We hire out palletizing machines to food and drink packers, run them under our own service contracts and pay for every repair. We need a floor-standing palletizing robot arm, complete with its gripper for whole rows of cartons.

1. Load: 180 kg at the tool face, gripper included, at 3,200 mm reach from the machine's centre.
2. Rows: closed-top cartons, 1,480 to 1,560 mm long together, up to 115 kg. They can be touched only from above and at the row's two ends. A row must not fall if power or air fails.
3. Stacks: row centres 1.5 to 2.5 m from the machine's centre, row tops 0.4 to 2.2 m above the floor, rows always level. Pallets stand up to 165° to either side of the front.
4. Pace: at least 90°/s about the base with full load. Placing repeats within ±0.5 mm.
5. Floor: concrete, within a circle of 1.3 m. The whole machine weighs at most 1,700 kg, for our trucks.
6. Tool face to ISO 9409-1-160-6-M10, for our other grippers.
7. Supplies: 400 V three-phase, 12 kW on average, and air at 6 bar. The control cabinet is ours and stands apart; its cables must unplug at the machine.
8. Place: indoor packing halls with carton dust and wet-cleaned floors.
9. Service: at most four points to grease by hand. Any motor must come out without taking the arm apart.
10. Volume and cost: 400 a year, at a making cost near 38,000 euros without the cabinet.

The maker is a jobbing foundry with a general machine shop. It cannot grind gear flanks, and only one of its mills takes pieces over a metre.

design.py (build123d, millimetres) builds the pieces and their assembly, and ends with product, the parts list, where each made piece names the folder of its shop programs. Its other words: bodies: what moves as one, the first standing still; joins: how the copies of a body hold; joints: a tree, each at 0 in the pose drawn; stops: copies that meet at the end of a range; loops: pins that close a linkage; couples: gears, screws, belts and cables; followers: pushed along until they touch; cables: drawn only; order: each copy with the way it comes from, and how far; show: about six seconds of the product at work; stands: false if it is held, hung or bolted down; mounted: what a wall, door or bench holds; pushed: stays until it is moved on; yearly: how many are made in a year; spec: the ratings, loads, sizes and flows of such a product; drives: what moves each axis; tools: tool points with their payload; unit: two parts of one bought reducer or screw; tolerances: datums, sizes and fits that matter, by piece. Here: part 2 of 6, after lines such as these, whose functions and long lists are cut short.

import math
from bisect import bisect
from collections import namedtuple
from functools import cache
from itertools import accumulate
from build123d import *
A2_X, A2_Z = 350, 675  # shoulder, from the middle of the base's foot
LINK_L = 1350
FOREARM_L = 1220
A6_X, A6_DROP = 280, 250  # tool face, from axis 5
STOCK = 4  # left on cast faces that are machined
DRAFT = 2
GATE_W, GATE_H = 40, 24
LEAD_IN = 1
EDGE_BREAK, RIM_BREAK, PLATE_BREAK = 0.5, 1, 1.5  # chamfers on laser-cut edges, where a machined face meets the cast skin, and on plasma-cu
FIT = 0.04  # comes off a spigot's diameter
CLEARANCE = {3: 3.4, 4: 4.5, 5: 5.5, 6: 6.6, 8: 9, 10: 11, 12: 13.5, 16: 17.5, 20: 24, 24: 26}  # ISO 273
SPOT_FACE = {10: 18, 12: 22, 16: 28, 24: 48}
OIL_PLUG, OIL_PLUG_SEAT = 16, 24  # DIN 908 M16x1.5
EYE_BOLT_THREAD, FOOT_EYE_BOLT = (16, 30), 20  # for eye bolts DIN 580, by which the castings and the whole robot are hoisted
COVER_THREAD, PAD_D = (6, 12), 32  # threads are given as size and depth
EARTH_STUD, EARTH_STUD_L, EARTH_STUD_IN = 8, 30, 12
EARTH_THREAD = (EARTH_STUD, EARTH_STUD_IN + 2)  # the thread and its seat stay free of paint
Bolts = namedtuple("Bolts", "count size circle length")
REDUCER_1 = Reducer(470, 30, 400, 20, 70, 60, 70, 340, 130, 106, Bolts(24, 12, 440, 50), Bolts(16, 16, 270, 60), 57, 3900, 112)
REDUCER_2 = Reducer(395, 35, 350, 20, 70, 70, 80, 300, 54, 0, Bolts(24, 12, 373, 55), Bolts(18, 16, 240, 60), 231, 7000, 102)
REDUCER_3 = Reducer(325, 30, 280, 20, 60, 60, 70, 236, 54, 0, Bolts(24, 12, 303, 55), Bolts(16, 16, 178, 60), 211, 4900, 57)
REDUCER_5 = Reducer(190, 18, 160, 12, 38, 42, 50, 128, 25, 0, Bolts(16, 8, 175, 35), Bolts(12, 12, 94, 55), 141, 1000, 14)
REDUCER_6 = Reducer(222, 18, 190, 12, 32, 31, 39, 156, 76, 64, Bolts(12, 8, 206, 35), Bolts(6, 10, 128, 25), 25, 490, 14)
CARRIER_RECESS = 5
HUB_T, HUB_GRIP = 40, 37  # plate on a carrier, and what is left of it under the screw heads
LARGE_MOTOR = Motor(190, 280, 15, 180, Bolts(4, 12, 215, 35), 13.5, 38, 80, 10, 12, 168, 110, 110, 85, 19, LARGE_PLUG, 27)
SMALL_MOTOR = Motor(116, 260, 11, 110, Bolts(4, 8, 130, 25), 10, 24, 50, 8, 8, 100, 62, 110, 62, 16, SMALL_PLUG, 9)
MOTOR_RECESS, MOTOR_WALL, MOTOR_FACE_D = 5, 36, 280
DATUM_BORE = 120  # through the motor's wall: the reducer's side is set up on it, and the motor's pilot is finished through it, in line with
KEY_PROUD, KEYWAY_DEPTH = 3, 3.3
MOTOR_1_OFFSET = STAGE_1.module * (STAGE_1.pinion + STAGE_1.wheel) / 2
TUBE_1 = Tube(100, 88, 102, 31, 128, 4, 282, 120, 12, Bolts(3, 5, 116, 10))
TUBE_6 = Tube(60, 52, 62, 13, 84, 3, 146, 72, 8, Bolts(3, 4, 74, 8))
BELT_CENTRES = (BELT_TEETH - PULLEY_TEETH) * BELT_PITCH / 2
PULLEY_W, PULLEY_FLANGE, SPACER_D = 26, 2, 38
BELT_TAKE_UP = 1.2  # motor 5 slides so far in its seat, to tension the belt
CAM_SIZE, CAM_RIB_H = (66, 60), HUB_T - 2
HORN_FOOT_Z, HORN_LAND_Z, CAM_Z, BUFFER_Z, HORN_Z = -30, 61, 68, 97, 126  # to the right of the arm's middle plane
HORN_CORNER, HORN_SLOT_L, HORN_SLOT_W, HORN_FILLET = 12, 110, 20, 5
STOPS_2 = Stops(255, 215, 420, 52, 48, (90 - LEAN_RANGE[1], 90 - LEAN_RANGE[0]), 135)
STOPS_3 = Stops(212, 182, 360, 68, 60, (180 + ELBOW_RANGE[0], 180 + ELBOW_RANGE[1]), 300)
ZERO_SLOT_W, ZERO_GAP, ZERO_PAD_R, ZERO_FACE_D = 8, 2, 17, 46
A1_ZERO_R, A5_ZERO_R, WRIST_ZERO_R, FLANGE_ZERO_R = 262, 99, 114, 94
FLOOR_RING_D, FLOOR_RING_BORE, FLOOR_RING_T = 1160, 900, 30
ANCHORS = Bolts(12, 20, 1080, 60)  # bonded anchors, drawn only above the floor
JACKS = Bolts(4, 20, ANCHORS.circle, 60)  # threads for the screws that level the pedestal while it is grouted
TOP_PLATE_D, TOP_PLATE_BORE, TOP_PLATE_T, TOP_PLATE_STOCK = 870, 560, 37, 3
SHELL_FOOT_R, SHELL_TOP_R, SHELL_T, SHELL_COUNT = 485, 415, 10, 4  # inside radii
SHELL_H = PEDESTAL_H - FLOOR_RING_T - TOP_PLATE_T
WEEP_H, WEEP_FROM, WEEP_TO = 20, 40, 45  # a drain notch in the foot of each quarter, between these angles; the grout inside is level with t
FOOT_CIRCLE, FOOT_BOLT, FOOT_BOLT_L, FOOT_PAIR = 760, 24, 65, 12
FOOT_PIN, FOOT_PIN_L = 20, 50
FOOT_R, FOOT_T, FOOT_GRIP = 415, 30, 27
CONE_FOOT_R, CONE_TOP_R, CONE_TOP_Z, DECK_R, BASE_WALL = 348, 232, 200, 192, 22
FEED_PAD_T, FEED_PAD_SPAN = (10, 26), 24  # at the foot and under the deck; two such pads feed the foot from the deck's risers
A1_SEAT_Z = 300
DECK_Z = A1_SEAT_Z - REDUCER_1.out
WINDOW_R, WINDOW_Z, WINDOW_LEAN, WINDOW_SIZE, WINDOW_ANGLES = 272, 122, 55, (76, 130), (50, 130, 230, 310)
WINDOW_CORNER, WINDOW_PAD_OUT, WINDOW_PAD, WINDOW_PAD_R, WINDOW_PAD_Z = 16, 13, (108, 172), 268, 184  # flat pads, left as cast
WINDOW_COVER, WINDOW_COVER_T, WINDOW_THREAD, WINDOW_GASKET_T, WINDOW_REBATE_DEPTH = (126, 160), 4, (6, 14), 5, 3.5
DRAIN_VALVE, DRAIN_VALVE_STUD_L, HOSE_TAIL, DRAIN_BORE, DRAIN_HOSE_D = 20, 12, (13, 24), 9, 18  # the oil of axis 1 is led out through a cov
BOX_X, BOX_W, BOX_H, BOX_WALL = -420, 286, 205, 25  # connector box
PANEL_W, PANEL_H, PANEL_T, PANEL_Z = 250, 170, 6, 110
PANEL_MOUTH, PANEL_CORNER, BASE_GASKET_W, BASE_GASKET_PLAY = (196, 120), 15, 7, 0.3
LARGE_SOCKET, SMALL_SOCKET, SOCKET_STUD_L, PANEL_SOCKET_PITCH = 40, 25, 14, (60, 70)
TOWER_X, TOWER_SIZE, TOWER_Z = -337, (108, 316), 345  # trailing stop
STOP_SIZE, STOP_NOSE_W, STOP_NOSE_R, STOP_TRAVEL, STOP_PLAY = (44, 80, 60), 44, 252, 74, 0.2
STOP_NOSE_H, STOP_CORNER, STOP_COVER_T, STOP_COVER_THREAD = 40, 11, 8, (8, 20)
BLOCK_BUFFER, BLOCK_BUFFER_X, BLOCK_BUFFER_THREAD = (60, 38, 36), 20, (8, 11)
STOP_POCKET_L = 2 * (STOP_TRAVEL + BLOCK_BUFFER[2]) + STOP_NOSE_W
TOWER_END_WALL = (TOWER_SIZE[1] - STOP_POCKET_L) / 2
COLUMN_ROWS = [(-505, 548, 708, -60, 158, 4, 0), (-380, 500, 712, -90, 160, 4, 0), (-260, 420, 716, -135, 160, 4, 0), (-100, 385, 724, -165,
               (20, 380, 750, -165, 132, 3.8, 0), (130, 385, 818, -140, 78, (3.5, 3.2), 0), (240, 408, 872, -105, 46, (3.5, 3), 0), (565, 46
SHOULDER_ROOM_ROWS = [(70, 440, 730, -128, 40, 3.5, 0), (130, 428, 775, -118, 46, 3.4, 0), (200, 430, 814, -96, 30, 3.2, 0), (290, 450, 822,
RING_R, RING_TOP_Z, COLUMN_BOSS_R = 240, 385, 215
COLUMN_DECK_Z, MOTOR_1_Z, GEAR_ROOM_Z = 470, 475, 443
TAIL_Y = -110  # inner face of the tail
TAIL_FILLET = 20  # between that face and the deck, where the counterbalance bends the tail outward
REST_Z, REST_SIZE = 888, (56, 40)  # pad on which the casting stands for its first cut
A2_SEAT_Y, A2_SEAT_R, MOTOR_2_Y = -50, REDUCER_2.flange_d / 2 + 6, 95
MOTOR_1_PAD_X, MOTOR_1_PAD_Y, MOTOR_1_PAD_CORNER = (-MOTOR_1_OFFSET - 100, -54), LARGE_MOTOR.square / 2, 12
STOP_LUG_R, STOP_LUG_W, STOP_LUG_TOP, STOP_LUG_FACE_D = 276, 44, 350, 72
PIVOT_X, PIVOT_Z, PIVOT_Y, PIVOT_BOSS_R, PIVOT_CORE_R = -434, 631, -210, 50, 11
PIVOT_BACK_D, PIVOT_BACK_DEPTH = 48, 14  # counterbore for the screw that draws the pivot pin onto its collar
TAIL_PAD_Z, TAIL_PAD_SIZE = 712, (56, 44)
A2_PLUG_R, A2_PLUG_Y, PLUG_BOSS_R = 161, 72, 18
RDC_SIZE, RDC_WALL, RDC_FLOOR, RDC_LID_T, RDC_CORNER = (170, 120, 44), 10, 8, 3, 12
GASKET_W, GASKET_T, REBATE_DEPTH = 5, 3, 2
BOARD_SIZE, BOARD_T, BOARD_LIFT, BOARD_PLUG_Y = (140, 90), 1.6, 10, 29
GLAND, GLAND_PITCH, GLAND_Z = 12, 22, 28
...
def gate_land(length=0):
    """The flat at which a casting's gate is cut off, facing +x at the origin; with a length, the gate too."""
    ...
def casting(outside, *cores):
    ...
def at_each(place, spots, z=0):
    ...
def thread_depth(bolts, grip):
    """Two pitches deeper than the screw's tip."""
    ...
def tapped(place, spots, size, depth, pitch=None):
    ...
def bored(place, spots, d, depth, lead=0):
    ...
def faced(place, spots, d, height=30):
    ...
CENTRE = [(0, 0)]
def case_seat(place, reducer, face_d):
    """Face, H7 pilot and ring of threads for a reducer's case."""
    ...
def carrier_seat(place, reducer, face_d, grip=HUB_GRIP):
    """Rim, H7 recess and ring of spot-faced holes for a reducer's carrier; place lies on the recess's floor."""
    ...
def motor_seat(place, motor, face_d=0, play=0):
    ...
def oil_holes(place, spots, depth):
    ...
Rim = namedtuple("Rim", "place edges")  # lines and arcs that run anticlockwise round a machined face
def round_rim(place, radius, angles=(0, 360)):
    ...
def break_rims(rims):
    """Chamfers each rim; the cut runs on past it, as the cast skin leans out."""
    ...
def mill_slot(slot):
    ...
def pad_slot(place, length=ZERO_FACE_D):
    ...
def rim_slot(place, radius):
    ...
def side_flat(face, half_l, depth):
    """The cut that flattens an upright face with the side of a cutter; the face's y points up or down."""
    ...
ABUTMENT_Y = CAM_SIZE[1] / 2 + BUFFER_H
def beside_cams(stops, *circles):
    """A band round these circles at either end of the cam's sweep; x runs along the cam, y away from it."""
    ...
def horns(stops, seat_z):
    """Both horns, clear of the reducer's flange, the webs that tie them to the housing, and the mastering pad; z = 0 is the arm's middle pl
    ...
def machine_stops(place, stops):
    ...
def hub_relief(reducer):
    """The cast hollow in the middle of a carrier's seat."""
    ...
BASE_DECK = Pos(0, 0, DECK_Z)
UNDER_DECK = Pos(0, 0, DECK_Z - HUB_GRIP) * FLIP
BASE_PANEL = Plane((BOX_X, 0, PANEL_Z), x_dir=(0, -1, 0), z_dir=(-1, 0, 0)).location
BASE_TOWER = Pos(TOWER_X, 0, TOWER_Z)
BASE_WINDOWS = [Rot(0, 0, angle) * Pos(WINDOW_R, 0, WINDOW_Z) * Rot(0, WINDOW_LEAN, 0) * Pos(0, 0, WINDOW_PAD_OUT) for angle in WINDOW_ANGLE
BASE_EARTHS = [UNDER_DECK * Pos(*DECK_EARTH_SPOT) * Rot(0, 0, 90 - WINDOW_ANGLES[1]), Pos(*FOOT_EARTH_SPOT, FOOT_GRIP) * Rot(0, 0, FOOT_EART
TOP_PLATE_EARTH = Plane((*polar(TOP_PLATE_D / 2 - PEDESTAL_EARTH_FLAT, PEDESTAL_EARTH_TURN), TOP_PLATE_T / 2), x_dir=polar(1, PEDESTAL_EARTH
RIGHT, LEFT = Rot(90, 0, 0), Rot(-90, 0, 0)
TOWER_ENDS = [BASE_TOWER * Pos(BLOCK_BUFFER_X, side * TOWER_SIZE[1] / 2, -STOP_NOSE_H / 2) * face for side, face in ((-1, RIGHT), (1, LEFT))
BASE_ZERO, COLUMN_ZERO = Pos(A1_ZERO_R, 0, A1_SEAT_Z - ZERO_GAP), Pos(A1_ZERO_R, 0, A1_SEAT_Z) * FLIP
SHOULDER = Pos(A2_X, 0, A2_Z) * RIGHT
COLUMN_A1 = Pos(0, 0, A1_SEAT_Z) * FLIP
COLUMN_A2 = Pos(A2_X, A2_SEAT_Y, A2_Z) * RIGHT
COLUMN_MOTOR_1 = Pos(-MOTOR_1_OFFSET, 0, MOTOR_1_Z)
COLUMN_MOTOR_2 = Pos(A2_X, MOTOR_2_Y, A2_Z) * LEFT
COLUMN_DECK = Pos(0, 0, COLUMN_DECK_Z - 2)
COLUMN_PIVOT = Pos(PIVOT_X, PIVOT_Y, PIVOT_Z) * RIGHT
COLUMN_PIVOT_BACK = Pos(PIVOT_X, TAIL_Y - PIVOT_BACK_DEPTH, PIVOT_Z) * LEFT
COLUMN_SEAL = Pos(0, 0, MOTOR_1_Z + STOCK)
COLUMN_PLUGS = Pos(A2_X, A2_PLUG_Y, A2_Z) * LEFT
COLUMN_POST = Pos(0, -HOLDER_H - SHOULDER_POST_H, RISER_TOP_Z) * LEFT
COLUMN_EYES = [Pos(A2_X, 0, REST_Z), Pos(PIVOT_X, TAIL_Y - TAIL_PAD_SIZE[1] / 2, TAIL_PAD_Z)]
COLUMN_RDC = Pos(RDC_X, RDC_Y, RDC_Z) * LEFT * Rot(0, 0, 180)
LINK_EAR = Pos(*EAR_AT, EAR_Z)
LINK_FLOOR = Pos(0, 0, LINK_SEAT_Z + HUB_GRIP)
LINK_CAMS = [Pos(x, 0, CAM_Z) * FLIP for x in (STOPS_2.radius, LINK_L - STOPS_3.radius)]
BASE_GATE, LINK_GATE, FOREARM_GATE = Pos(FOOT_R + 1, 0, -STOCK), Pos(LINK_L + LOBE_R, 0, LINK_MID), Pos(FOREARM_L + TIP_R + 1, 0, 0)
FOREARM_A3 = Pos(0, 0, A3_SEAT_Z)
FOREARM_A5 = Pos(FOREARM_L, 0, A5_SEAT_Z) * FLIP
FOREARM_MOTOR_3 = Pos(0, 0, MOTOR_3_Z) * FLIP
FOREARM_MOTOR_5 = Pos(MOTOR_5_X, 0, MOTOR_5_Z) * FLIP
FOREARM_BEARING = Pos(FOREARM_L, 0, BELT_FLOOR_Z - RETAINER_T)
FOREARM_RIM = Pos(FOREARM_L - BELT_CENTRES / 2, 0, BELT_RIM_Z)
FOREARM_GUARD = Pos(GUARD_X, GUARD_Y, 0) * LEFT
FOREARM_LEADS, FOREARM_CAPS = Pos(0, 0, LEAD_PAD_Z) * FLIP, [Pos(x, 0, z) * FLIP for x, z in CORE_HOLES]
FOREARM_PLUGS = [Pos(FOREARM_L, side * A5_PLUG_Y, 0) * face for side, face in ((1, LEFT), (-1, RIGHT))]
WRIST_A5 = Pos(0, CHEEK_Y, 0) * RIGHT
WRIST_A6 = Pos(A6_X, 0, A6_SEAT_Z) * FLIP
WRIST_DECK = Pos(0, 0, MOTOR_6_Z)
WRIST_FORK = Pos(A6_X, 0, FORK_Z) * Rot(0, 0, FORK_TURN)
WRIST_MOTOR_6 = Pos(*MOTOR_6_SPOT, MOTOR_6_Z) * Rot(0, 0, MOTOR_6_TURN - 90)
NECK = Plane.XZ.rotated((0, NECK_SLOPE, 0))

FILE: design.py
CHEEK_OUTSIDE = WRIST_A5 * Pos(0, 0, -CHEEK_GRIP) * FLIP
COVER_SCREW_R = (BELT_ROOM_R + BELT_RIM_R) / 2
COVER_SPOTS = [polar(COVER_SCREW_R, end + angle, polar(BELT_CENTRES / 2, end)) for end in (0, 180) for angle in (-90, -30, 30, 90)]
GUARD_SPOTS = [(x, 0) for x in GUARD_SCREW_X]
FOREARM_SLOT, CHEEK_SLOT = rim_slot(FOREARM_A5 * Rot(0, 0, -90), A5_ZERO_R), rim_slot(WRIST_A5 * Pos(0, 0, CARRIER_RECESS) * Rot(0, 0, 90), A5_ZERO_R)
WRIST_SLOT, FLANGE_SLOT = rim_slot(WRIST_A6 * Rot(0, 0, -90), WRIST_ZERO_R), rim_slot(FLIP * Rot(0, 0, -90), FLANGE_ZERO_R)


# ---------------------------------------------------------------- pedestal


def make_floor_ring():
    with BuildPart() as ring:
        with BuildSketch():
            Circle(FLOOR_RING_D / 2)
            Circle(FLOOR_RING_BORE / 2, mode=Mode.SUBTRACT)
        extrude(amount=FLOOR_RING_T)
        chamfer(ring.faces().sort_by(Axis.Z)[-1].outer_wire().edges(), PLATE_BREAK)
        with Locations(*circle_of(ANCHORS)):
            Hole(CLEARANCE[ANCHORS.size] / 2)
        with Locations(*circle_of(JACKS, 0)):
            Hole(JACKS.size / 2)
    return ring.part


SHELL_SLOPE = math.atan2(SHELL_FOOT_R - SHELL_TOP_R, SHELL_H)


def make_pedestal_shell():
    out, up = SHELL_T * math.cos(SHELL_SLOPE), SHELL_T * math.sin(SHELL_SLOPE)
    with BuildPart() as shell:
        wall = half_section([(SHELL_FOOT_R, 0), (SHELL_FOOT_R + out, up), (SHELL_TOP_R + out, SHELL_H), (SHELL_TOP_R, SHELL_H - up)])
        revolve(wall, Axis.Z, 360 / SHELL_COUNT)
        notch = Plane.XZ * Pos(SHELL_FOOT_R, 0) * Rot(0, 0, math.degrees(SHELL_SLOPE)) * rectangle(4 * SHELL_T, 2 * WEEP_H)
        revolve(Rot(0, 0, WEEP_FROM) * notch, Axis.Z, WEEP_TO - WEEP_FROM, mode=Mode.SUBTRACT)
    return shell.part


TOP_PLATE_FLAT = side_flat(TOP_PLATE_EARTH, 45, TOP_PLATE_T + 1)


def make_top_plate():
    top = Pos(0, 0, TOP_PLATE_T)
    with BuildPart() as plate:
        with BuildSketch():
            Circle(TOP_PLATE_D / 2)
            Circle(TOP_PLATE_BORE / 2, mode=Mode.SUBTRACT)
        extrude(amount=TOP_PLATE_T)
        chamfer(plate.edges().filter_by(GeomType.CIRCLE).group_by(SortBy.RADIUS)[-1], PLATE_BREAK)
        bored(top, FOOT_SPOTS, FOOT_BOLT, TOP_PLATE_T)
        for spot, size in TOP_PLATE_PIN_HOLES:
            bored(top, [spot], size, TOP_PLATE_T)
        mill_slot(TOP_PLATE_FLAT)
        tapped(TOP_PLATE_EARTH, CENTRE, *EARTH_THREAD)
    return plate.part


# ---------------------------------------------------------------- base frame


def window_pad(angle, face):
    with BuildPart() as pad:
        add(Rot(0, 0, angle) * Pos(WINDOW_PAD_R, 0, FOOT_GRIP) * drafted(rectangle(*WINDOW_PAD, 12), WINDOW_PAD_Z - FOOT_GRIP))
        split(bisect_by=Plane(face), keep=Keep.BOTTOM)
    return pad.part


def rebate_round(opening, corner, play=0):
    """The outline of the gasket's rebate round an opening of the base."""
    width = BASE_GASKET_W - play
    return rectangle(opening[0] + 2 * width, opening[1] + 2 * width, corner + width)


@cache
def base_outside():
    with BuildPart() as base:
        rim_z = DECK_Z + CARRIER_RECESS + STOCK
        cone = half_section([(0, -STOCK), (FOOT_R, -STOCK), (FOOT_R - 2, FOOT_T), (CONE_FOOT_R, FOOT_T), (CONE_TOP_R, CONE_TOP_Z), (DECK_R + 3, CONE_TOP_Z + 18), (DECK_R, rim_z), (0, rim_z)])
        revolve(cone.fillet_2d(8, [v for v in cone.vertices() if 0 < v.Z < DECK_Z]), Axis.Z)
        add(BASE_GATE * drafted(rectangle(24, GATE_W + 10, 3), FOOT_T + 2))  # the casting's gate is cut off at this pad
        box_l = -BOX_X + STOCK - DECK_R
        with Locations((BOX_X - STOCK - 1.5 + box_l / 2, 0, -STOCK)):
            add(drafted(outline(corners(box_l / 2, BOX_W / 2 + 4), 12), BOX_H + STOCK, edge=6, draft=1.1))
        with Locations((TOWER_X, 0, -STOCK)):
            add(drafted(outline(corners(TOWER_SIZE[0] / 2 + 7, TOWER_SIZE[1] / 2 + 9), 16), TOWER_Z + 2 * STOCK, draft=1.1))
        add(Pos(A1_ZERO_R, 0, WINDOW_Z) * boss(ZERO_PAD_R, BASE_ZERO.position.Z + STOCK - WINDOW_Z))
        add([window_pad(angle, face) for angle, face in zip(WINDOW_ANGLES, BASE_WINDOWS)])
        add(BASE_DECK * hub_relief(REDUCER_1), mode=Mode.SUBTRACT)
    return base.part


@cache
def base_room():
    """The open cone with its four windows, the connector box and the hollow of the tower."""
    with BuildPart() as room:
        under_z, bore_r = DECK_Z - HUB_T, TUBE_1.seat_d / 2 - STOCK
        foot_r = CONE_FOOT_R - 1.2 * BASE_WALL
        revolve(half_section([(0, -60), (foot_r, -60), (foot_r + 2, -STOCK), (foot_r, FOOT_T), (CONE_TOP_R - BASE_WALL, under_z), (0, under_z)], 12), Axis.Z)
        pad = half_section([(foot_r + 6, FOOT_T / 3), (CONE_FOOT_R, FOOT_T), (CONE_TOP_R, DECK_Z), (CONE_TOP_R - BASE_WALL - FEED_PAD_T[1], under_z + 2), (foot_r - FEED_PAD_T[0], FOOT_T)])
        for side in (90, 270):
            revolve(Rot(0, 0, side - FEED_PAD_SPAN / 2) * pad, Axis.Z, FEED_PAD_SPAN, mode=Mode.SUBTRACT)
        Cone(bore_r + 4, bore_r - 3, DECK_Z + 30, align=UP)
        with Locations((BOX_X + BOX_WALL + 110, 0, FOOT_T)):
            add(drafted(outline(corners(110, BOX_W / 2 - BOX_WALL), 20), BOX_H - BOX_WALL - FOOT_T, edge=10))
        with Locations((TOWER_X, 0, FOOT_T)):
            add(drafted(outline(corners(TOWER_SIZE[0] / 2 - 13, TOWER_SIZE[1] / 2 - 14), 20), TOWER_Z - STOP_SIZE[2] - FOOT_T - 16, edge=10))
        extrude(BASE_PANEL * rectangle(*PANEL_MOUTH, PANEL_CORNER), 45, both=True)
        for face in BASE_WINDOWS:
            extrude(face * rectangle(*WINDOW_SIZE, WINDOW_CORNER), -2 * BASE_WALL)
            extrude(face * rebate_round(WINDOW_SIZE, WINDOW_CORNER), WINDOW_REBATE_DEPTH, both=True)
    return room.part


def stop_pocket():
    """The trailing stop's track and the mouth for its nose, about the tower's middle."""
    return rectangle(STOP_SIZE[0] + 2 * STOP_PLAY, STOP_POCKET_L, STOP_CORNER), Pos(TOWER_SIZE[0] / 2 - 21, 0) * rectangle(TOWER_SIZE[0], STOP_POCKET_L, STOP_CORNER)


TOWER_FLATS = [side_flat(end, 12, STOP_NOSE_H) for end in TOWER_ENDS]
TOWER_RIM = Rim(BASE_TOWER, band(*((*spot, 9) for spot in corners(TOWER_SIZE[0] / 2 - 9, TOWER_SIZE[1] / 2 - 7))))
FOOT_TOP, FOOT_SEAT_SPOTS = Pos(0, 0, FOOT_T), FOOT_SPOTS + FOOT_EYE_SPOTS + [FOOT_EARTH_SPOT]


def make_base_frame():
    with BuildPart() as base:
        casting(base_outside(), base_room())
        split(bisect_by=Plane.XY)
        split(bisect_by=Plane(BASE_PANEL), keep=Keep.BOTTOM)
        split(bisect_by=Plane(BASE_TOWER), keep=Keep.BOTTOM)
        split(bisect_by=Plane.YZ.offset(BASE_GATE.position.X), keep=Keep.BOTTOM)
        foot = Pos(0, 0, FOOT_GRIP)
        bored(FOOT_TOP, FOOT_SEAT_SPOTS, SPOT_FACE[FOOT_BOLT], FOOT_T - FOOT_GRIP, RIM_BREAK)
        bored(foot, FOOT_EYE_SPOTS, FOOT_EYE_BOLT, FOOT_GRIP)
        bored(foot, FOOT_SPOTS, CLEARANCE[FOOT_BOLT], FOOT_GRIP)
        bored(FLIP, FOOT_PIN_SPOTS, FOOT_PIN + 0.1, FOOT_T, LEAD_IN)
        carrier_seat(BASE_DECK, REDUCER_1, 2 * DECK_R + 10)
        faced(UNDER_DECK, CENTRE, TUBE_1.collar_d + 12)
        bored(UNDER_DECK, CENTRE, TUBE_1.seat_d, HUB_T, LEAD_IN)
        tapped(UNDER_DECK, circle_of(TUBE_1.bolts), TUBE_1.bolts.size, thread_depth(TUBE_1.bolts, TUBE_1.collar_t))
        faced(UNDER_DECK, [DRAIN_SPOT, BASE_HOLDER_SPOT, DECK_EARTH_SPOT], PAD_D)
        bored(UNDER_DECK, [DRAIN_SPOT], OIL_PLUG, HUB_T)
        for face in BASE_WINDOWS:
            tapped(face, WINDOW_SCREW_SPOTS, *WINDOW_THREAD)
        for seat in BASE_EARTHS:
            tapped(seat, CENTRE, *EARTH_THREAD)
        tapped(UNDER_DECK, [BASE_HOLDER_SPOT], *HOLDER_THREAD)
        faced(BASE_ZERO, CENTRE, ZERO_FACE_D)
        mill_slot(pad_slot(BASE_ZERO))
        tapped(BASE_PANEL, PANEL_SCREW_SPOTS, *COVER_THREAD)
        extrude(BASE_PANEL * rebate_round(PANEL_MOUTH, PANEL_CORNER), -REBATE_DEPTH, mode=Mode.SUBTRACT)
        for pocket, depth in zip(stop_pocket(), (STOP_SIZE[2], STOP_NOSE_H + 1)):
            extrude(BASE_TOWER * pocket, -depth - STOP_PLAY, mode=Mode.SUBTRACT)
        tapped(BASE_TOWER, STOP_COVER_SPOTS, *STOP_COVER_THREAD)
        for end, flat in zip(TOWER_ENDS, TOWER_FLATS):
            mill_slot(flat)
            bored(end, CENTRE, CLEARANCE[BLOCK_BUFFER_THREAD[0]], TOWER_END_WALL)
        break_rims([TOWER_RIM])
    return base.part


# ---------------------------------------------------------------- rotating column


@cache
def column_outside():
    with BuildPart() as column:
        add(body(COLUMN_ROWS, start=(78, "z"), end=(COLUMN_BOSS_R, "z"), at=Plane.XZ))
        ring = half_section([(0, A1_SEAT_Z - 20), (RING_R, A1_SEAT_Z - 2), (RING_R, RING_TOP_Z), (150, COLUMN_DECK_Z - 14), (0, COLUMN_DECK_Z - 8)])
        revolve(ring.fillet_2d(40, [v for v in ring.vertices() if v.X > 0 and v.Z > A1_SEAT_Z]), Axis.Z)
        add(SHOULDER * boss(A2_SEAT_R, STOCK - A2_SEAT_Y))
        add(SHOULDER * FLIP * spun([(0, 20), (175, 20), (132, MOTOR_2_Y + STOCK), (0, MOTOR_2_Y + STOCK)]))
        add([SHOULDER * shape for shape in horns(STOPS_2, -A2_SEAT_Y)])
        add([spot * boss(PLUG_BOSS_R, 50) for spot in at_each(COLUMN_PLUGS, A2_PLUG_SPOTS, STOCK - 50)])
        add(Pos(PIVOT_X, TAIL_Y + 2, TAIL_PAD_Z + STOCK - 30) * RIGHT * drafted(rectangle(TAIL_PAD_SIZE[0], 60, 4), TAIL_PAD_SIZE[1] + 2))
        add(Pos(PIVOT_X, TAIL_Y + 20, PIVOT_Z) * RIGHT * boss(PIVOT_BOSS_R, TAIL_Y + 20 - PIVOT_Y + STOCK))
        lug = outline([(RING_R - 20, A1_SEAT_Z - STOCK), (STOP_LUG_R, A1_SEAT_Z - STOCK), (STOP_LUG_R, STOP_LUG_TOP), (RING_R - 20, STOP_LUG_TOP + 24)], 3)
        add(RIGHT * drafted(lug, STOP_LUG_W / 2, STOP_LUG_W / 2))
        add(Pos(A2_X, 0, REST_Z) * RIGHT * drafted(rectangle(REST_SIZE[0], 30, 3), REST_SIZE[1] / 2, REST_SIZE[1] / 2))
    return column.part


@cache
def column_bay():
    """The open bay behind the shoulder, in which motor 1 stands; the tail is its right wall."""
    side = outline([(-560, 400), (-292, 400), (-286, COLUMN_DECK_Z), (90, COLUMN_DECK_Z), (100, 620), (74, 860), (-560, 860)], 24)
    plan = outline([(-600, TAIL_Y), (-30, TAIL_Y), (130, -10), (130, 260), (-600, 260)], 40)
    with BuildPart() as bay:
        extrude(Pos(0, 220, 0) * RIGHT * side, 220 - TAIL_Y)
        fillet(bay.edges().group_by(Axis.Y)[0], TAIL_FILLET)
        extrude(plan, 1000, mode=Mode.INTERSECT)
        (rear, front), half = MOTOR_1_PAD_X, MOTOR_1_PAD_Y
        pad = outline([(rear, -half), (68, -half), (68, 70), (front, 70), (front, half), (rear, half)], MOTOR_1_PAD_CORNER)
        extrude(Pos(0, 0, COLUMN_DECK_Z - 10) * (pad & outline([(-300, -120), (-75, -120), (80, -23), (80, 120), (-300, 120)])), MOTOR_1_Z + STOCK - COLUMN_DECK_Z + 10, mode=Mode.SUBTRACT)
        add([spot * boss(14, 20) for spot in at_each(COLUMN_RDC, RDC_FIX_SPOTS, STOCK - 20)], mode=Mode.SUBTRACT)
    return bay.part


@cache
def column_gear_room():
    wall_r, back_z, bore_r = REDUCER_1.spigot_d / 2 - STOCK, A1_SEAT_Z + REDUCER_1.rear + 8, TUBE_1.d / 2 + 4
    with BuildPart() as room:
        revolve(half_section([(0, A1_SEAT_Z - 95), (wall_r, A1_SEAT_Z - 70), (wall_r, back_z), (140, GEAR_ROOM_Z - 18), (120, GEAR_ROOM_Z), (0, GEAR_ROOM_Z)], 8), Axis.Z)
        with Locations((0, 0, GEAR_ROOM_Z - 10)):
            Cylinder(bore_r, 70, align=UP)
        with Locations((-MOTOR_1_OFFSET, 0, back_z - 4)):
            Cylinder(46, 130, align=UP)
            add(drafted(hull((18, -46, 48), (18, 46, 48)), GEAR_ROOM_Z - back_z, edge=14))
            add(spun([(0, 35), (40, 35), (98, 62), (0, 62)], 5))
    return room.part


def reducer_room(reducer, motor_face, floor_r):
    """The core for a reducer and for its motor's shaft, with a print at each end; z as the reducer's."""
    wall_r, floor, way_r = reducer.spigot_d / 2 - STOCK, motor_face + MOTOR_WALL, DATUM_BORE / 2 - STOCK
    return spun([(0, 50), (wall_r - 2, 50), (wall_r, 14), (wall_r, -reducer.rear - 8), (floor_r, floor), (way_r, floor), (way_r - 3, motor_face - 40), (0, motor_face - 40)], 6)


@cache
def shoulder_room():
    """The hollow between the bay and the housings of reducers 1 and 2."""
    case_r, motor_face = REDUCER_2.spigot_d / 2 + 16, A2_SEAT_Y - MOTOR_2_Y
    with BuildPart() as room:
        add(body(SHOULDER_ROOM_ROWS, end=(20, "flat"), at=Plane.XZ))
        add(COLUMN_A2 * spun([(0, 10), (case_r + 16, 10), (case_r + 16, -36), (case_r, -52), (case_r, -88), (125, motor_face + 12), (125, motor_face - 40), (0, motor_face - 40)]), mode=Mode.SUBTRACT)
        add(spun([(0, RING_TOP_Z), (RING_R - 14, RING_TOP_Z), (110, COLUMN_DECK_Z + 2), (0, COLUMN_DECK_Z + 14)]), mode=Mode.SUBTRACT)
    return room.part


def column_cores():
    pivot_hole = COLUMN_PIVOT * Pos(0, 0, PIVOT_Y - TAIL_Y - 20) * boss(PIVOT_CORE_R, 150)
    return column_bay(), shoulder_room(), column_gear_room(), COLUMN_A2 * reducer_room(REDUCER_2, A2_SEAT_Y - MOTOR_2_Y, 120), pivot_hole


def motor_1_pad():
    return outline(corners(LARGE_MOTOR.square / 2 + 8, LARGE_MOTOR.square / 2 + 1), 9)


def motor_1_rim():
    """The pad's left and rear edges, which the tail and the motor leave open."""
    (rear, front), r = MOTOR_1_PAD_X, MOTOR_1_PAD_CORNER
    y = MOTOR_1_PAD_Y - r
    return Rim(Pos(0, 0, MOTOR_1_Z), band((front - r, y, r), (rear + r, y, r), (rear + r, -y, r))[:3])


def lifting_rims():
    """The long sides of the shoulder's lifting pad, whose ends run into the body, and the outline of the tail's, which narrows with its draft."""
    rest = corners(REST_SIZE[0] / 2, REST_SIZE[1] / 2)
    (length, width), r = TAIL_PAD_SIZE, 2 * RIM_BREAK
    tail = corners(length / 2 - r, width / 2 - r)[:2] + corners(length / 2 - r - width * math.tan(math.radians(DRAFT)), width / 2 - r)[2:]
    return [*(Rim(COLUMN_EYES[0], [Edge.make_line(*ends)]) for ends in (rest[:2], rest[2:])), Rim(COLUMN_EYES[1], band(*((*spot, r) for spot in tail)))]


A2_PLUG_DEPTH, TAIL_PAD_FACE_D = A2_PLUG_Y - A2_SEAT_Y - REDUCER_2.rear, 80
A1_RIM, A2_RIM = round_rim(COLUMN_A1, RING_R, (6, 354)), round_rim(COLUMN_A2, A2_SEAT_R, (-120, 0, 130))  # they end at the stop lug, and where the seat runs into the body


def make_rotating_column():
    with BuildPart() as column:
        casting(column_outside(), *column_cores())
        split(bisect_by=Plane.XY.offset(REST_Z), keep=Keep.BOTTOM)
        case_seat(COLUMN_A1, REDUCER_1, 2 * RING_R + 10)
        faced(COLUMN_ZERO, CENTRE, STOP_LUG_FACE_D)
        mill_slot(pad_slot(COLUMN_ZERO))
        case_seat(COLUMN_A2, REDUCER_2, STOPS_2.face_d)
        machine_stops(SHOULDER, STOPS_2)
        extrude(COLUMN_MOTOR_1 * motor_1_pad(), 10, mode=Mode.SUBTRACT)
        motor_seat(COLUMN_MOTOR_1, LARGE_MOTOR)
        motor_seat(COLUMN_MOTOR_2, LARGE_MOTOR, MOTOR_FACE_D)
        bored(COLUMN_MOTOR_2, CENTRE, DATUM_BORE, MOTOR_WALL)
        bored(COLUMN_SEAL, CENTRE, TUBE_1.seal_d, TUBE_1.seal_w + STOCK + 2, 1.5 * LEAD_IN)
        oil_holes(COLUMN_PLUGS, A2_PLUG_SPOTS, A2_PLUG_DEPTH)
        oil_holes(COLUMN_DECK, [COLUMN_PLUG_SPOT], 30)
        faced(COLUMN_DECK, [COLUMN_HOLDER_SPOT], PAD_D)
        tapped(COLUMN_DECK, [COLUMN_HOLDER_SPOT], *HOLDER_THREAD)
        faced(COLUMN_PIVOT, CENTRE, 2 * PIVOT_BOSS_R + 10)
        bored(COLUMN_PIVOT, CENTRE, PIVOT_SEAT_D, PIVOT_SEAT_L + 2, LEAD_IN)
        faced(COLUMN_PIVOT_BACK, CENTRE, PIVOT_BACK_D)
        faced(COLUMN_POST, CENTRE, PAD_D)
        tapped(COLUMN_POST, CENTRE, *HOLDER_THREAD)
        faced(COLUMN_EYES[1], CENTRE, TAIL_PAD_FACE_D)
        for pad in COLUMN_EYES:
            tapped(pad, CENTRE, *EYE_BOLT_THREAD)
        faced(COLUMN_RDC, RDC_FIX_SPOTS, PAD_D, 10)
        tapped(COLUMN_RDC, RDC_FIX_SPOTS, *COVER_THREAD)
        break_rims([A1_RIM, A2_RIM, motor_1_rim(), *lifting_rims()])
    return column.part


# ---------------------------------------------------------------- link arm
LINK_ENDS = dict(start=(LINK_FOOT_R, "z"), end=(LINK_HEAD_R, "z"))

LINK_HUBS = ((0, LINK_FOOT_R - 12, REDUCER_2), (LINK_L, LINK_HEAD_R - 18, REDUCER_3))  # x, radius, reducer
CAM_FACE_D, CAM_SLOTS = 92, [pad_slot(cam, CAM_SIZE[0] + 10) for cam in LINK_CAMS]
LINK_EYE = LINK_GATE * Rot(0, 0, -90) * LEFT
LOBE_FLAT = side_flat(LINK_EYE, 40, LOBE_SIZE[1] + 2)
HUB_CAST_Z = LINK_SEAT_Z - CARRIER_RECESS - STOCK


@cache
def link_ear():
    lobe = hull((*EAR_AT, EAR_R), (EAR_AT[0] + 116, EAR_AT[1] - 44, 28))
    return Pos(0, 0, LINK_MID) * drafted(lobe, EAR_Z + 3 - LINK_MID, LINK_MID - EAR_FOOT_Z, edge=16)


@cache
def link_outside():
    with BuildPart() as link:
        add(body(LINK_ROWS, **LINK_ENDS))
        for x, radius, reducer in LINK_HUBS:
            add(Pos(x, 0, LINK_MID - 10) * FLIP * boss(radius, LINK_MID - 10 - HUB_CAST_Z))
            add(Pos(x, 0, LINK_SEAT_Z) * FLIP * hub_relief(reducer), mode=Mode.SUBTRACT)
        lobe = [(-50, -LOBE_SIZE[0] / 2 - 20), (STOCK - 1, -LOBE_SIZE[0] / 2)]
        add([link_ear(), LINK_GATE * drafted(outline(lobe + [(x, -y) for x, y in lobe[::-1]], 8), LOBE_SIZE[1] / 2, LOBE_SIZE[1] / 2, edge=3)])
        for cam in LINK_CAMS:
            root_z = LINK_SEAT_Z + 14
            spread = 2 * (root_z - BUFFER_Z) * math.tan(math.radians(DRAFT))
            add(cam * Pos(0, 0, CAM_Z - root_z) * drafted(rectangle(CAM_SIZE[0] + spread, CAM_SIZE[1] + spread, 6), root_z - CAM_Z + STOCK))
    return link.part


def foot_arch():
    """Opens the outer side of the foot for the piston rod, the screws and the harness."""
    return Pos(0, 0, LINK_MID) * drafted(hull((*FOOT_ARCH, FOOT_ARCH_R), (40, -LINK_FOOT_R, 28)), 150, LINK_MID - LINK_SEAT_Z - HUB_T, edge=ARCH_FILLET)


def ear_slot():
    sweep = hull((*polar(120, 32, EAR_AT), 38), (*polar(70, 110, EAR_AT), 38), (*polar(120, 208, EAR_AT), EYE_R + 6), SLOT_HEEL)
    return Pos(0, 0, LINK_MID) * drafted(sweep, BALANCER_Z + EAR_SLOT / 2 - LINK_MID, LINK_MID - BALANCER_Z + EAR_SLOT / 2, edge=SLOT_FILLET)


def screw_room():
    with BuildPart() as room:
        add(Pos(0, 0, LINK_SEAT_Z + HUB_T) * boss(REDUCER_2.out_bolts.circle / 2 + 28, 200))
        fillet(room.edges().sort_by(Axis.Z)[0], SCREW_ROOM_FILLET)
    return room.part


def head_mouth():
    return Pos(LINK_L, 0, LINK_MID) * boss(HEAD_MOUTH_R - 2, 130)


@cache
def link_room():
    with BuildPart() as room:
        add(body(LINK_ROWS, LINK_WALL, **LINK_ENDS))
        for x, radius, _ in LINK_HUBS:
            add(Pos(x, 0, LINK_SEAT_Z) * spun([(0, 0), (radius + 70, 0), (radius + 14, HUB_T), (0, HUB_T)]), mode=Mode.SUBTRACT)
        for cam, (x, _, _) in zip(LINK_CAMS, LINK_HUBS):
            rib = hull((x, 0, 2 * CAM_SIZE[1]), (cam.position.X, 0, CAM_SIZE[1]))  # ties the cam to its hub
            add(Pos(0, 0, LINK_SEAT_Z) * drafted(rib, CAM_RIB_H), mode=Mode.SUBTRACT)
        add(Pos(0, 0, LINK_SEAT_Z) * drafted(hull(*FOOT_PAD), 2 * (LINK_MID - LINK_SEAT_Z)), mode=Mode.SUBTRACT)
        add(foot_arch())
        add(link_ear(), mode=Mode.SUBTRACT)
        add(screw_room())
        with Locations((0, 0, LINK_SEAT_Z + HUB_T)):
            add(drafted(hull(*EAR_POCKET), EAR_Z - LINK_SEAT_Z - HUB_T - LINK_WALL, edge=10))
        add(ear_slot())
        add(head_mouth())
    return room.part


HUB_RIMS = [round_rim(Pos(x, 0, LINK_SEAT_Z - CARRIER_RECESS) * FLIP, radius) for x, radius, _ in LINK_HUBS]


def make_link_arm():
    with BuildPart() as link:
        casting(link_outside(), link_room())
        for x, radius, reducer in LINK_HUBS:
            carrier_seat(Pos(x, 0, LINK_SEAT_Z) * FLIP, reducer, 2 * radius + 10)
        for cam in LINK_CAMS:
            faced(cam, CENTRE, CAM_FACE_D)
        for slot in (*CAM_SLOTS, LOBE_FLAT):
            mill_slot(slot)
        tapped(LINK_EYE, CENTRE, *EYE_BOLT_THREAD)
        faced(LINK_FLOOR, [*HOLDER_POST_SPOTS, EARTH_SPOT], OIL_PLUG_SEAT, 15)
        tapped(LINK_FLOOR, HOLDER_POST_SPOTS, *HOLDER_THREAD)
        tapped(LINK_FLOOR, [EARTH_SPOT], *EARTH_THREAD)
        faced(LINK_EAR, CENTRE, PIN_HEAD_D + 6)
        bored(LINK_EAR, CENTRE, PIN_D, EAR_Z - HUB_CAST_Z, LEAD_IN)
        tapped(LINK_EAR, circle_of(KEEPER_BOLTS), KEEPER_BOLTS.size, thread_depth(KEEPER_BOLTS, PIN_HEAD_T))
        break_rims(HUB_RIMS)
    return link.part


# ---------------------------------------------------------------- forearm


def belt_oval(radius):
    return hull((-BELT_CENTRES / 2, 0, radius), (BELT_CENTRES / 2, 0, radius))


def horn_brace():
    """Ties the free-standing rear horn to the housing on the side that its buffer pulls open; the cam passes over it."""
    y = ABUTMENT_Y + HORN_CORNER / 2
    foot = polar(A3_SEAT_R - HORN_CORNER - 2, -BRACE_SWEEP)
    brace = beside_cams(STOPS_3, *((*spot, HORN_CORNER) for spot in (foot, (STOPS_3.radius + BRACE_REACH, y), (REDUCER_3.spigot_d / 2, y))))[0]
    return drafted(brace, A3_SEAT_Z - 3, -HORN_FOOT_Z - 3)


@cache
def forearm_outside():
    with BuildPart() as arm:
        add(body(FOREARM_ROWS, start=(ELBOW_R, "z"), end=(TIP_R, "z")))
        add([boss(A3_SEAT_R, A3_SEAT_Z + STOCK), FOREARM_GATE * gate_land()])
        add(FLIP * spun([(0, 30), (160, 30), (MOTOR_3_BOSS_R, STOCK - MOTOR_3_Z), (0, STOCK - MOTOR_3_Z)]))
        add([*horns(STOPS_3, A3_SEAT_Z), horn_brace()])
        add([Pos(FOREARM_L, 0) * Rot(0, 0, turn) * Pos(A5_PLUG_Y, 0) * gate_land(STOCK - 1) for turn in (90, -90)])
        add(Pos(FOREARM_L, 0, 0) * FLIP * boss(A5_SEAT_R, STOCK - A5_SEAT_Z))
        add(Pos(FOREARM_L - BELT_CENTRES / 2, 0, 10) * drafted(belt_oval(BELT_RIM_R + 3), BELT_RIM_Z + STOCK - 10))
        add([spot * boss(HOLDER_BOSS_R, 50) for spot in at_each(Location(), HOLDER_SPOTS, HOLDER_Z + STOCK - 50)])
        add([spot * boss(LEAD_BOSS_R, 50) for spot in at_each(FOREARM_LEADS, LEAD_SPOTS, STOCK - 50)])
        add([spot * spun([(0, -70), (26, -70), (18, 2), (0, STOCK + 1)]) for spot in at_each(FOREARM_GUARD, GUARD_SPOTS)])
    return arm.part


HORN_ROOT = hull((150, -50, 64), (222, -26, 40))  # thickens the wall under the front horn


def core_holes():
    return [Pos(x, 0, -20) * FLIP * boss(CORE_HOLE_D / 2 - 2, 120) for x, _ in CORE_HOLES]


@cache
def forearm_room():
    start, end = FOREARM_ROOM
    rows = [(start - FOREARM_WALL, *FOREARM_ROWS[1][1:]), (FOREARM_ROWS[1][0] + 20, -167, 150, -99, 56, (3.6, 3), 0), *FOREARM_ROWS[2:4], (end + FOREARM_WALL, *FOREARM_ROWS[4][1:])]
    with BuildPart() as room:
        add(body(rows, FOREARM_WALL, start=(34, "flat"), end=(34, "flat")))
        add(core_holes())
        add(Pos(0, 0, A3_SEAT_Z) * FLIP * drafted(HORN_ROOT, A3_SEAT_Z - HORN_ROOT_Z), mode=Mode.SUBTRACT)
    return room.part


def motor_5_pocket():
    """Cored from the left side; the part beyond the parting narrows toward the motor's seat."""
    half = MOTOR_5_POCKET / 2
    side = [(half, half - 34), (half + 52, half + 14), (-half, half + 14)]
    return Pos(MOTOR_5_X, 0, 0) * drafted(outline(side + [(x, -y) for x, y in side[::-1]], 12), MOTOR_5_Z - STOCK + 1, 110)


def belt_room():
    return Pos(FOREARM_L - BELT_CENTRES / 2, 0, BELT_FLOOR_Z) * drafted(belt_oval(BELT_ROOM_R + 5), 85)


def reducer_5_room():
    wall_r = REDUCER_5.spigot_d / 2 - STOCK
    return FOREARM_A5 * spun([(0, 45), (wall_r - 2, 45), (wall_r, 14), (wall_r, -REDUCER_5.rear - 8), (wall_r - 5, A5_SEAT_Z - 8), (0, A5_SEAT_Z - 8)], 6)


def forearm_cores():
    corner_rooms = [drafted(hull((97, side * 137, 14), (204, side * 86, 32)), 18, 54, edge=8) for side in (1, -1)]
    horn_room = drafted(beside_cams(STOPS_3, (100, 74, 30), (126, 0, 16), (190, 88, 16))[0], 16, 14, edge=8)  # under the rear horn and its brace
    return forearm_room(), *corner_rooms, horn_room, FOREARM_A3 * reducer_room(REDUCER_3, MOTOR_3_Z - A3_SEAT_Z, 126), motor_5_pocket(), belt_room(), reducer_5_room()


def motor_5_pad():
    return outline(corners(SMALL_MOTOR.square / 2 + 2, SMALL_MOTOR.square / 2 + 2), 11)


INPUT_BORES = [(INPUT_BEARING[1], INPUT_BEARING[2] + END_PLAY), (INPUT_SEAL[1], INPUT_BEARING[2] + INPUT_SEAL[2] + 1), (INPUT_SEAL[0] + 6, BELT_FLOOR_Z - 8)]
INPUT_MOUTHS = [(FOREARM_BEARING, INPUT_BEARING[1], LEAD_IN), (FOREARM_BEARING * Pos(0, 0, -INPUT_BORES[0][1]), INPUT_SEAL[1], LEAD_IN / 2)]
PULLEY_SPOTS, PULLEY_FACE_D = [(-BELT_CENTRES, 0), (0, 0)], RETAINER_D + 4
A5_PLUG_DEPTH, A5_PLUG_FLATS = 44, [side_flat(plug, 30, GATE_H + 2) for plug in FOREARM_PLUGS]
FOREARM_RIGHT_RIMS = [round_rim(FOREARM_A3, A3_SEAT_R), Rim(FOREARM_RIM, band(*((side * BELT_CENTRES / 2, 0, BELT_RIM_R + 0.5) for side in (-1, 1)))),
                      *(round_rim(pad, HOLDER_BOSS_R) for pad in at_each(Location(), HOLDER_SPOTS, HOLDER_Z))]
FOREARM_LEFT_RIMS = [round_rim(FOREARM_MOTOR_3, MOTOR_3_BOSS_R + 1.5), *(round_rim(pad, LEAD_BOSS_R) for pad in at_each(FOREARM_LEADS, LEAD_SPOTS)), round_rim(FOREARM_A5, A5_SEAT_R)]


def make_forearm():
    with BuildPart() as arm:
        casting(forearm_outside(), *forearm_cores())
        case_seat(FOREARM_A3, REDUCER_3, STOPS_3.face_d)
        machine_stops(Location(), STOPS_3)
        case_seat(FOREARM_A5, REDUCER_5, REDUCER_5.flange_d + 20)
        motor_seat(FOREARM_MOTOR_3, LARGE_MOTOR, MOTOR_FACE_D)
        bored(FOREARM_MOTOR_3, CENTRE, DATUM_BORE, MOTOR_WALL)
        bored(FOREARM_MOTOR_3, A3_PLUG_SPOTS, OIL_PLUG, MOTOR_WALL + 8)
        for slot in (FOREARM_SLOT, *A5_PLUG_FLATS):
            mill_slot(slot)
        for plug in FOREARM_PLUGS:
            bored(plug, CENTRE, OIL_PLUG, A5_PLUG_DEPTH)
        extrude(FOREARM_MOTOR_5 * motor_5_pad(), 10, mode=Mode.SUBTRACT)
        motor_seat(FOREARM_MOTOR_5, SMALL_MOTOR, play=BELT_TAKE_UP)
        bored(FOREARM_MOTOR_5, CENTRE, SPACER_D + 10, BELT_FLOOR_Z)
        faced(FOREARM_BEARING, PULLEY_SPOTS, PULLEY_FACE_D)
        for size, depth in INPUT_BORES:
            bored(FOREARM_BEARING, CENTRE, size, depth)
        for mouth, size, lead in INPUT_MOUTHS:
            bored(mouth, CENTRE, size, 2 * lead, lead)
        tapped(FOREARM_BEARING, circle_of(RETAINER_BOLTS), RETAINER_BOLTS.size, thread_depth(RETAINER_BOLTS, RETAINER_T))
        extrude(FOREARM_RIM * belt_oval(BELT_RIM_R + 10), 10, mode=Mode.SUBTRACT)
        tapped(FOREARM_RIM, COVER_SPOTS, *COVER_THREAD)
        faced(Pos(0, 0, HOLDER_Z), HOLDER_SPOTS, HOLDER_FACE_D)
        tapped(Pos(0, 0, HOLDER_Z), HOLDER_SPOTS, *HOLDER_THREAD)
        faced(FOREARM_GUARD, GUARD_SPOTS, HOLDER_FACE_D)
        tapped(FOREARM_GUARD, GUARD_SPOTS, *GUARD_THREAD)
        faced(FOREARM_LEADS, LEAD_SPOTS, PAD_D)
        tapped(FOREARM_LEADS, LEAD_SPOTS, *HOLDER_THREAD)
        for seat in FOREARM_CAPS:
            faced(seat, CENTRE, CORE_FACE_D)
            bored(seat, CENTRE, CORE_CAP[0], FOREARM_WALL + 2, LEAD_IN)
        break_rims(FOREARM_RIGHT_RIMS + FOREARM_LEFT_RIMS)
    return arm.part


# ---------------------------------------------------------------- swing frame


@cache
def wrist_housing():
    roof_z, side_y = MOTOR_6_Z + 6, MOTOR_6_SPOT[1] - WRIST_BULGE_R - 2
    end_view = outline([(side_y, -135), (-WRIST_R - 1, A6_SEAT_Z + 2), (-WRIST_R - 1, A6_SEAT_Z - 2), (0, A6_SEAT_Z - 5), (WRIST_R + 1, A6_SEAT_Z - 2), (WRIST_R + 1, roof_z - 3), (0, roof_z), (side_y, roof_z - 4)])
    with BuildPart() as housing:
        extrude(Pos(0, 0, A6_SEAT_Z - 10) * hull((A6_X, 0, WRIST_R), (*MOTOR_6_SPOT, WRIST_BULGE_R)), 140)
        extrude(Plane.YZ * end_view, 2 * A6_X, mode=Mode.INTERSECT)
    return housing.part


@cache
def wrist_outside():
    with BuildPart() as frame:
        add(body(NECK_ROWS, start=(CHEEK_R, "z"), at=NECK))
        add(wrist_housing())
    return frame.part


def forearm_clearance():
    """Where the forearm's tip swings, beside the cheek."""
    side = outline([(-CHEEK_R - 30, -CHEEK_R - 30), (NECK_START + 4, -CHEEK_R - 30), (NECK_START + 4, CHEEK_R + 30), (-CHEEK_R - 30, CHEEK_R + 30)], 25)
    return NECK.location * drafted(side, 70, CHEEK_Y - CARRIER_RECESS, edge=12)


@cache
def wrist_gear_room():
    wall_r = REDUCER_6.spigot_d / 2 - STOCK
    with BuildPart() as room:
        with Locations((A6_X, 0, 0)):
            add(spun([(0, A6_SEAT_Z - 62), (wall_r, A6_SEAT_Z - 50), (wall_r, WRIST_ROOM_Z), (0, WRIST_ROOM_Z)], 6))
        with Locations((*MOTOR_6_SPOT, WRIST_ROOM_Z)):
            add(spun([(0, -34), (48, -34), (60, -8), (0, -8)], 6))
    return room.part


PINION_6_POCKET = (56, MOTOR_6_Z - A6_SEAT_Z - REDUCER_6.rear)  # across, deep


SEAL_6_DEPTH = FORK_Z - MOTOR_6_Z + 2 + TUBE_6.seal_w


def fork_pad():
    return hull((0, 0, TUBE_6.seal_d / 2 + 6), (FORK_SIZE[0] - FORK_TIP - 20, 0, FORK_SIZE[1] / 2 + 8))


def wrist_cores():
    return forearm_clearance(), body(NECK_ROOM_ROWS, end=(16, "flat"), at=NECK), wrist_gear_room()


def make_swing_frame():
    with BuildPart() as frame:
        casting(wrist_outside(), *wrist_cores())
        carrier_seat(WRIST_A5, REDUCER_5, REDUCER_5.carrier_d, CHEEK_GRIP)
        faced(CHEEK_OUTSIDE, CENTRE, CHEEK_RECESS_D)
        case_seat(WRIST_A6, REDUCER_6, WRIST_FACE_D)
        motor_seat(WRIST_MOTOR_6, SMALL_MOTOR, 2 * WRIST_BULGE_R + 6)
        bored(WRIST_MOTOR_6, CENTRE, *PINION_6_POCKET)
        extrude(WRIST_FORK * fork_pad(), 10, mode=Mode.SUBTRACT)
        tapped(WRIST_FORK, FORK_SPOTS, *COVER_THREAD)
        bored(WRIST_FORK, CENTRE, TUBE_6.seal_d, SEAL_6_DEPTH, LEAD_IN)
        mill_slot(CHEEK_SLOT)
        mill_slot(WRIST_SLOT)
        bored(WRIST_DECK * Pos(A6_X, 0, 0), CENTRE, WRIST_DATUM_BORE, MOTOR_6_Z - WRIST_ROOM_Z)
        oil_holes(WRIST_DECK, [WRIST_PLUG_SPOT], MOTOR_6_Z - WRIST_ROOM_Z)
        faced(WRIST_DECK, [WRIST_HOLDER], PAD_D)
        tapped(WRIST_DECK, [WRIST_HOLDER], *HOLDER_THREAD)
    return frame.part


# ---------------------------------------------------------------- covers, boxes and the trailing stop


def flat_plate(face, thickness, *holes, edge=0):
    """A plate with through holes, each kind given as (spots, diameter); edge: the chamfer round its outline."""
    with BuildPart() as plate:
        extrude(face, thickness)
        if edge:
            chamfer(plate.faces().filter_by(Plane.XY).edges(), edge)
        for spots, d in holes:
            with Locations(*spots):
                Hole(d / 2)
    return plate.part


def make_connector_panel():
    return flat_plate(rectangle(PANEL_W, PANEL_H, 8), PANEL_T, (PANEL_SCREW_SPOTS, CLEARANCE[6]),
                      (LARGE_SOCKET_SPOTS, LARGE_SOCKET), (SMALL_SOCKET_SPOTS, SMALL_SOCKET), (PANEL_EARTH_SPOTS, EARTH_STUD))


def make_panel_gasket():
    """As it is before the panel squeezes it."""
    return flat_plate(rebate_round(PANEL_MOUTH, PANEL_CORNER, BASE_GASKET_PLAY) - rectangle(*PANEL_MOUTH, PANEL_CORNER), GASKET_T)


def make_window_gasket():
    """As it is before the cover squeezes it."""
    return flat_plate(rebate_round(WINDOW_SIZE, WINDOW_CORNER, BASE_GASKET_PLAY) - rectangle(*WINDOW_SIZE, WINDOW_CORNER), WINDOW_GASKET_T)


def make_window_cover():
    return flat_plate(rectangle(*WINDOW_COVER, 20), WINDOW_COVER_T, (WINDOW_SCREW_SPOTS, CLEARANCE[6]))


def make_drain_cover():
    return flat_plate(rectangle(*WINDOW_COVER, 20), WINDOW_COVER_T, (WINDOW_SCREW_SPOTS, CLEARANCE[6]), (CENTRE, DRAIN_VALVE))


def make_stop_cover():
    return flat_plate(rectangle(TOWER_SIZE[0] - 4, TOWER_SIZE[1] - 2, 14), STOP_COVER_T, (STOP_COVER_SPOTS, CLEARANCE[8]), edge=EDGE_BREAK)


def stop_outlines():
    """The skirt that runs in the track, and the bar above it, which the column's lug pushes against the buffers."""
    x, tip, nose = STOP_SIZE[0] / 2, -TOWER_X - STOP_NOSE_R, STOP_NOSE_W / 2
    return rectangle(*STOP_SIZE[:2], 6), outline([(-x, -nose), (tip, -nose), (tip, nose), (-x, nose)], 6)


def make_trailing_stop():
    skirt, bar = stop_outlines()
    with BuildPart() as stop:
        extrude(bar, -STOP_NOSE_H)
        extrude(Pos(0, 0, -STOP_NOSE_H) * skirt, STOP_NOSE_H - STOP_SIZE[2])
    return stop.part


def make_union_fork():
    gap = rectangle(UNION_STEM_D + 6, UNION_FLATS + 0.5, 3)
    return flat_plate(Pos(FORK_SIZE[0] / 2 - FORK_TIP, 0) * rectangle(*FORK_SIZE, 5) - gap, FORK_T, (FORK_SPOTS, CLEARANCE[6]))


RDC_TOP = Pos(0, RDC_SIZE[1] / 2, GLAND_Z) * LEFT


def resolver_box_outlines():
    return rectangle(*RDC_SIZE[:2], 7), rectangle(RDC_SIZE[0] - 2 * RDC_WALL, RDC_SIZE[1] - 2 * RDC_WALL, RDC_CORNER)


def gasket_rebate(play=0):
    land = RDC_WALL - GASKET_W + play
    return rectangle(RDC_SIZE[0] - 2 * land, RDC_SIZE[1] - 2 * land, RDC_CORNER + GASKET_W - play)


def make_resolver_box():
    outside, pocket = resolver_box_outlines()
    floor, rim = Pos(0, 0, RDC_FLOOR), Pos(0, 0, RDC_SIZE[2])
    with BuildPart() as box:
        extrude(outside, RDC_SIZE[2])
        extrude(floor * pocket, RDC_SIZE[2], mode=Mode.SUBTRACT)
        extrude(rim * gasket_rebate(), -REBATE_DEPTH, mode=Mode.SUBTRACT)
        bored(floor, RDC_FIX_SPOTS, CLEARANCE[6], RDC_FLOOR)
        bored(floor, BOARD_SPOTS, 3, RDC_FLOOR)
        tapped(rim, RDC_LID_SPOTS, 4, 10)
        bored(RDC_TOP, GLAND_SPOTS, GLAND, RDC_WALL)
    return box.part


def make_resolver_lid():
    return flat_plate(resolver_box_outlines()[0], RDC_LID_T, (RDC_LID_SPOTS, CLEARANCE[4]))


def make_lid_gasket():
    """As it is before the lid squeezes it."""
    return flat_plate(gasket_rebate(0.3) - resolver_box_outlines()[1], GASKET_T)


def make_resolver_board():
    return flat_plate(rectangle(*BOARD_SIZE), BOARD_T, (BOARD_SPOTS, 3.2))


CAP_SPOT = (CAP_X - FOREARM_L + BELT_CENTRES / 2, 0)
CAP_BOLTS = Bolts(3, 4, 88, 8)
CAP_SCREW_SPOTS = [(CAP_SPOT[0] + x, y) for x, y in circle_of(CAP_BOLTS)]


def make_belt_cover():
    return flat_plate(belt_oval(BELT_RIM_R), COVER_T, (COVER_SPOTS, CLEARANCE[6]), ([CAP_SPOT], CAP_HOLE), (CAP_SCREW_SPOTS, CAP_BOLTS.size), edge=EDGE_BREAK)


def make_inspection_cap():
    return flat_plate(Face(Wire.make_circle(CAP_D / 2)), RDC_LID_T, (circle_of(CAP_BOLTS), CLEARANCE[CAP_BOLTS.size]))


def make_washer_ring():
    (bore, d, thickness), bolts = WASHER_RING, REDUCER_5.out_bolts
    return flat_plate(Face(Wire.make_circle(d / 2)), thickness, (CENTRE, bore), (circle_of(bolts), CLEARANCE[bolts.size]))


def make_bearing_retainer():
    return flat_plate(Face(Wire.make_circle(RETAINER_D / 2)), RETAINER_T, (CENTRE, RETAINER_BORE), (circle_of(RETAINER_BOLTS), CLEARANCE[RETAINER_BOLTS.size]))


BRACKET_POST_SPOTS, BRACKET_HOLDER_SPOTS = ([(x - ELBOW_POST_AT[0], y) for x, y in spots] for spots in (ELBOW_POST_SPOTS, ELBOW_HOLDER_SPOTS))


def make_conduit_bracket():
    shape = hull(*((*spot, 16) for spot in BRACKET_HOLDER_SPOTS + BRACKET_POST_SPOTS[::-1]))
    return flat_plate(shape, BRACKET_T, (BRACKET_POST_SPOTS, CLEARANCE[HOLDER_STUD]), (BRACKET_HOLDER_SPOTS, HOLDER_STUD))


def make_hose_guard():
    bend_z = GUARD_BEND_R + GUARD_T
    with BuildPart() as guard:
        with BuildSketch(Plane.YZ):
            with Locations((0, GUARD_H)):
                RectangleRounded(GUARD_W, 2 * GUARD_H, bend_z)
                RectangleRounded(GUARD_W - 2 * GUARD_T, 2 * (GUARD_H - GUARD_T), GUARD_BEND_R, mode=Mode.SUBTRACT)
        extrude(amount=GUARD_L)
        side = outline([(0, 0), (GUARD_FLOOR, 0), (GUARD_FLOOR, GUARD_LAND), (GUARD_L, GUARD_H), (0, GUARD_H)])
        extrude(Plane.XZ * side.fillet_2d(GUARD_CORNER, side.vertices().group_by(Axis.Y)[-1]), GUARD_W, both=True, mode=Mode.INTERSECT)
        cut_faces = [face for face in guard.faces() if any(math.isclose(edge.length, GUARD_T) for edge in face.edges())]
        chamfer([edge for face in cut_faces for edge in face.edges() if not math.isclose(edge.length, GUARD_T)], GUARD_BREAK)
        bored(Pos(0, 0, GUARD_T), GUARD_SPOTS, CLEARANCE[HOLDER_STUD], GUARD_T)
        bored(RIGHT, [GUARD_WINDOW], GUARD_WINDOW_D, GUARD_W)
    return guard.part


# ---------------------------------------------------------------- gears, cable tubes and tool flange


def steps(start, *lengths, lead=LEAD_IN):
    """The (r, z) outline of a stepped shaft from z = start, of (diameter, length) pairs, with a chamfer at each end; a negative lead chamfers a bore."""
    points, z = [], start
    for d, length in lengths:
        points += [(d / 2, z), (d / 2, z + length)]
        z += length
    if lead:
        (r0, z0), (r1, z1) = points[0], points[-1]
        points = [(r0 - lead, z0), (r0, z0 + abs(lead)), *points[1:-1], (r1, z1 - abs(lead)), (r1 - lead, z1)]
    return points


def lathe_section(outside, inside=None):
    return half_section(outside + (inside or [(0, outside[0][1]), (0, outside[-1][1])])[::-1])


def keyway(motor):
    return Pos((motor.shaft_d / 2 + KEYWAY_DEPTH) / 2, 0) * rectangle(motor.shaft_d / 2 + KEYWAY_DEPTH, motor.key + FIT / 2)
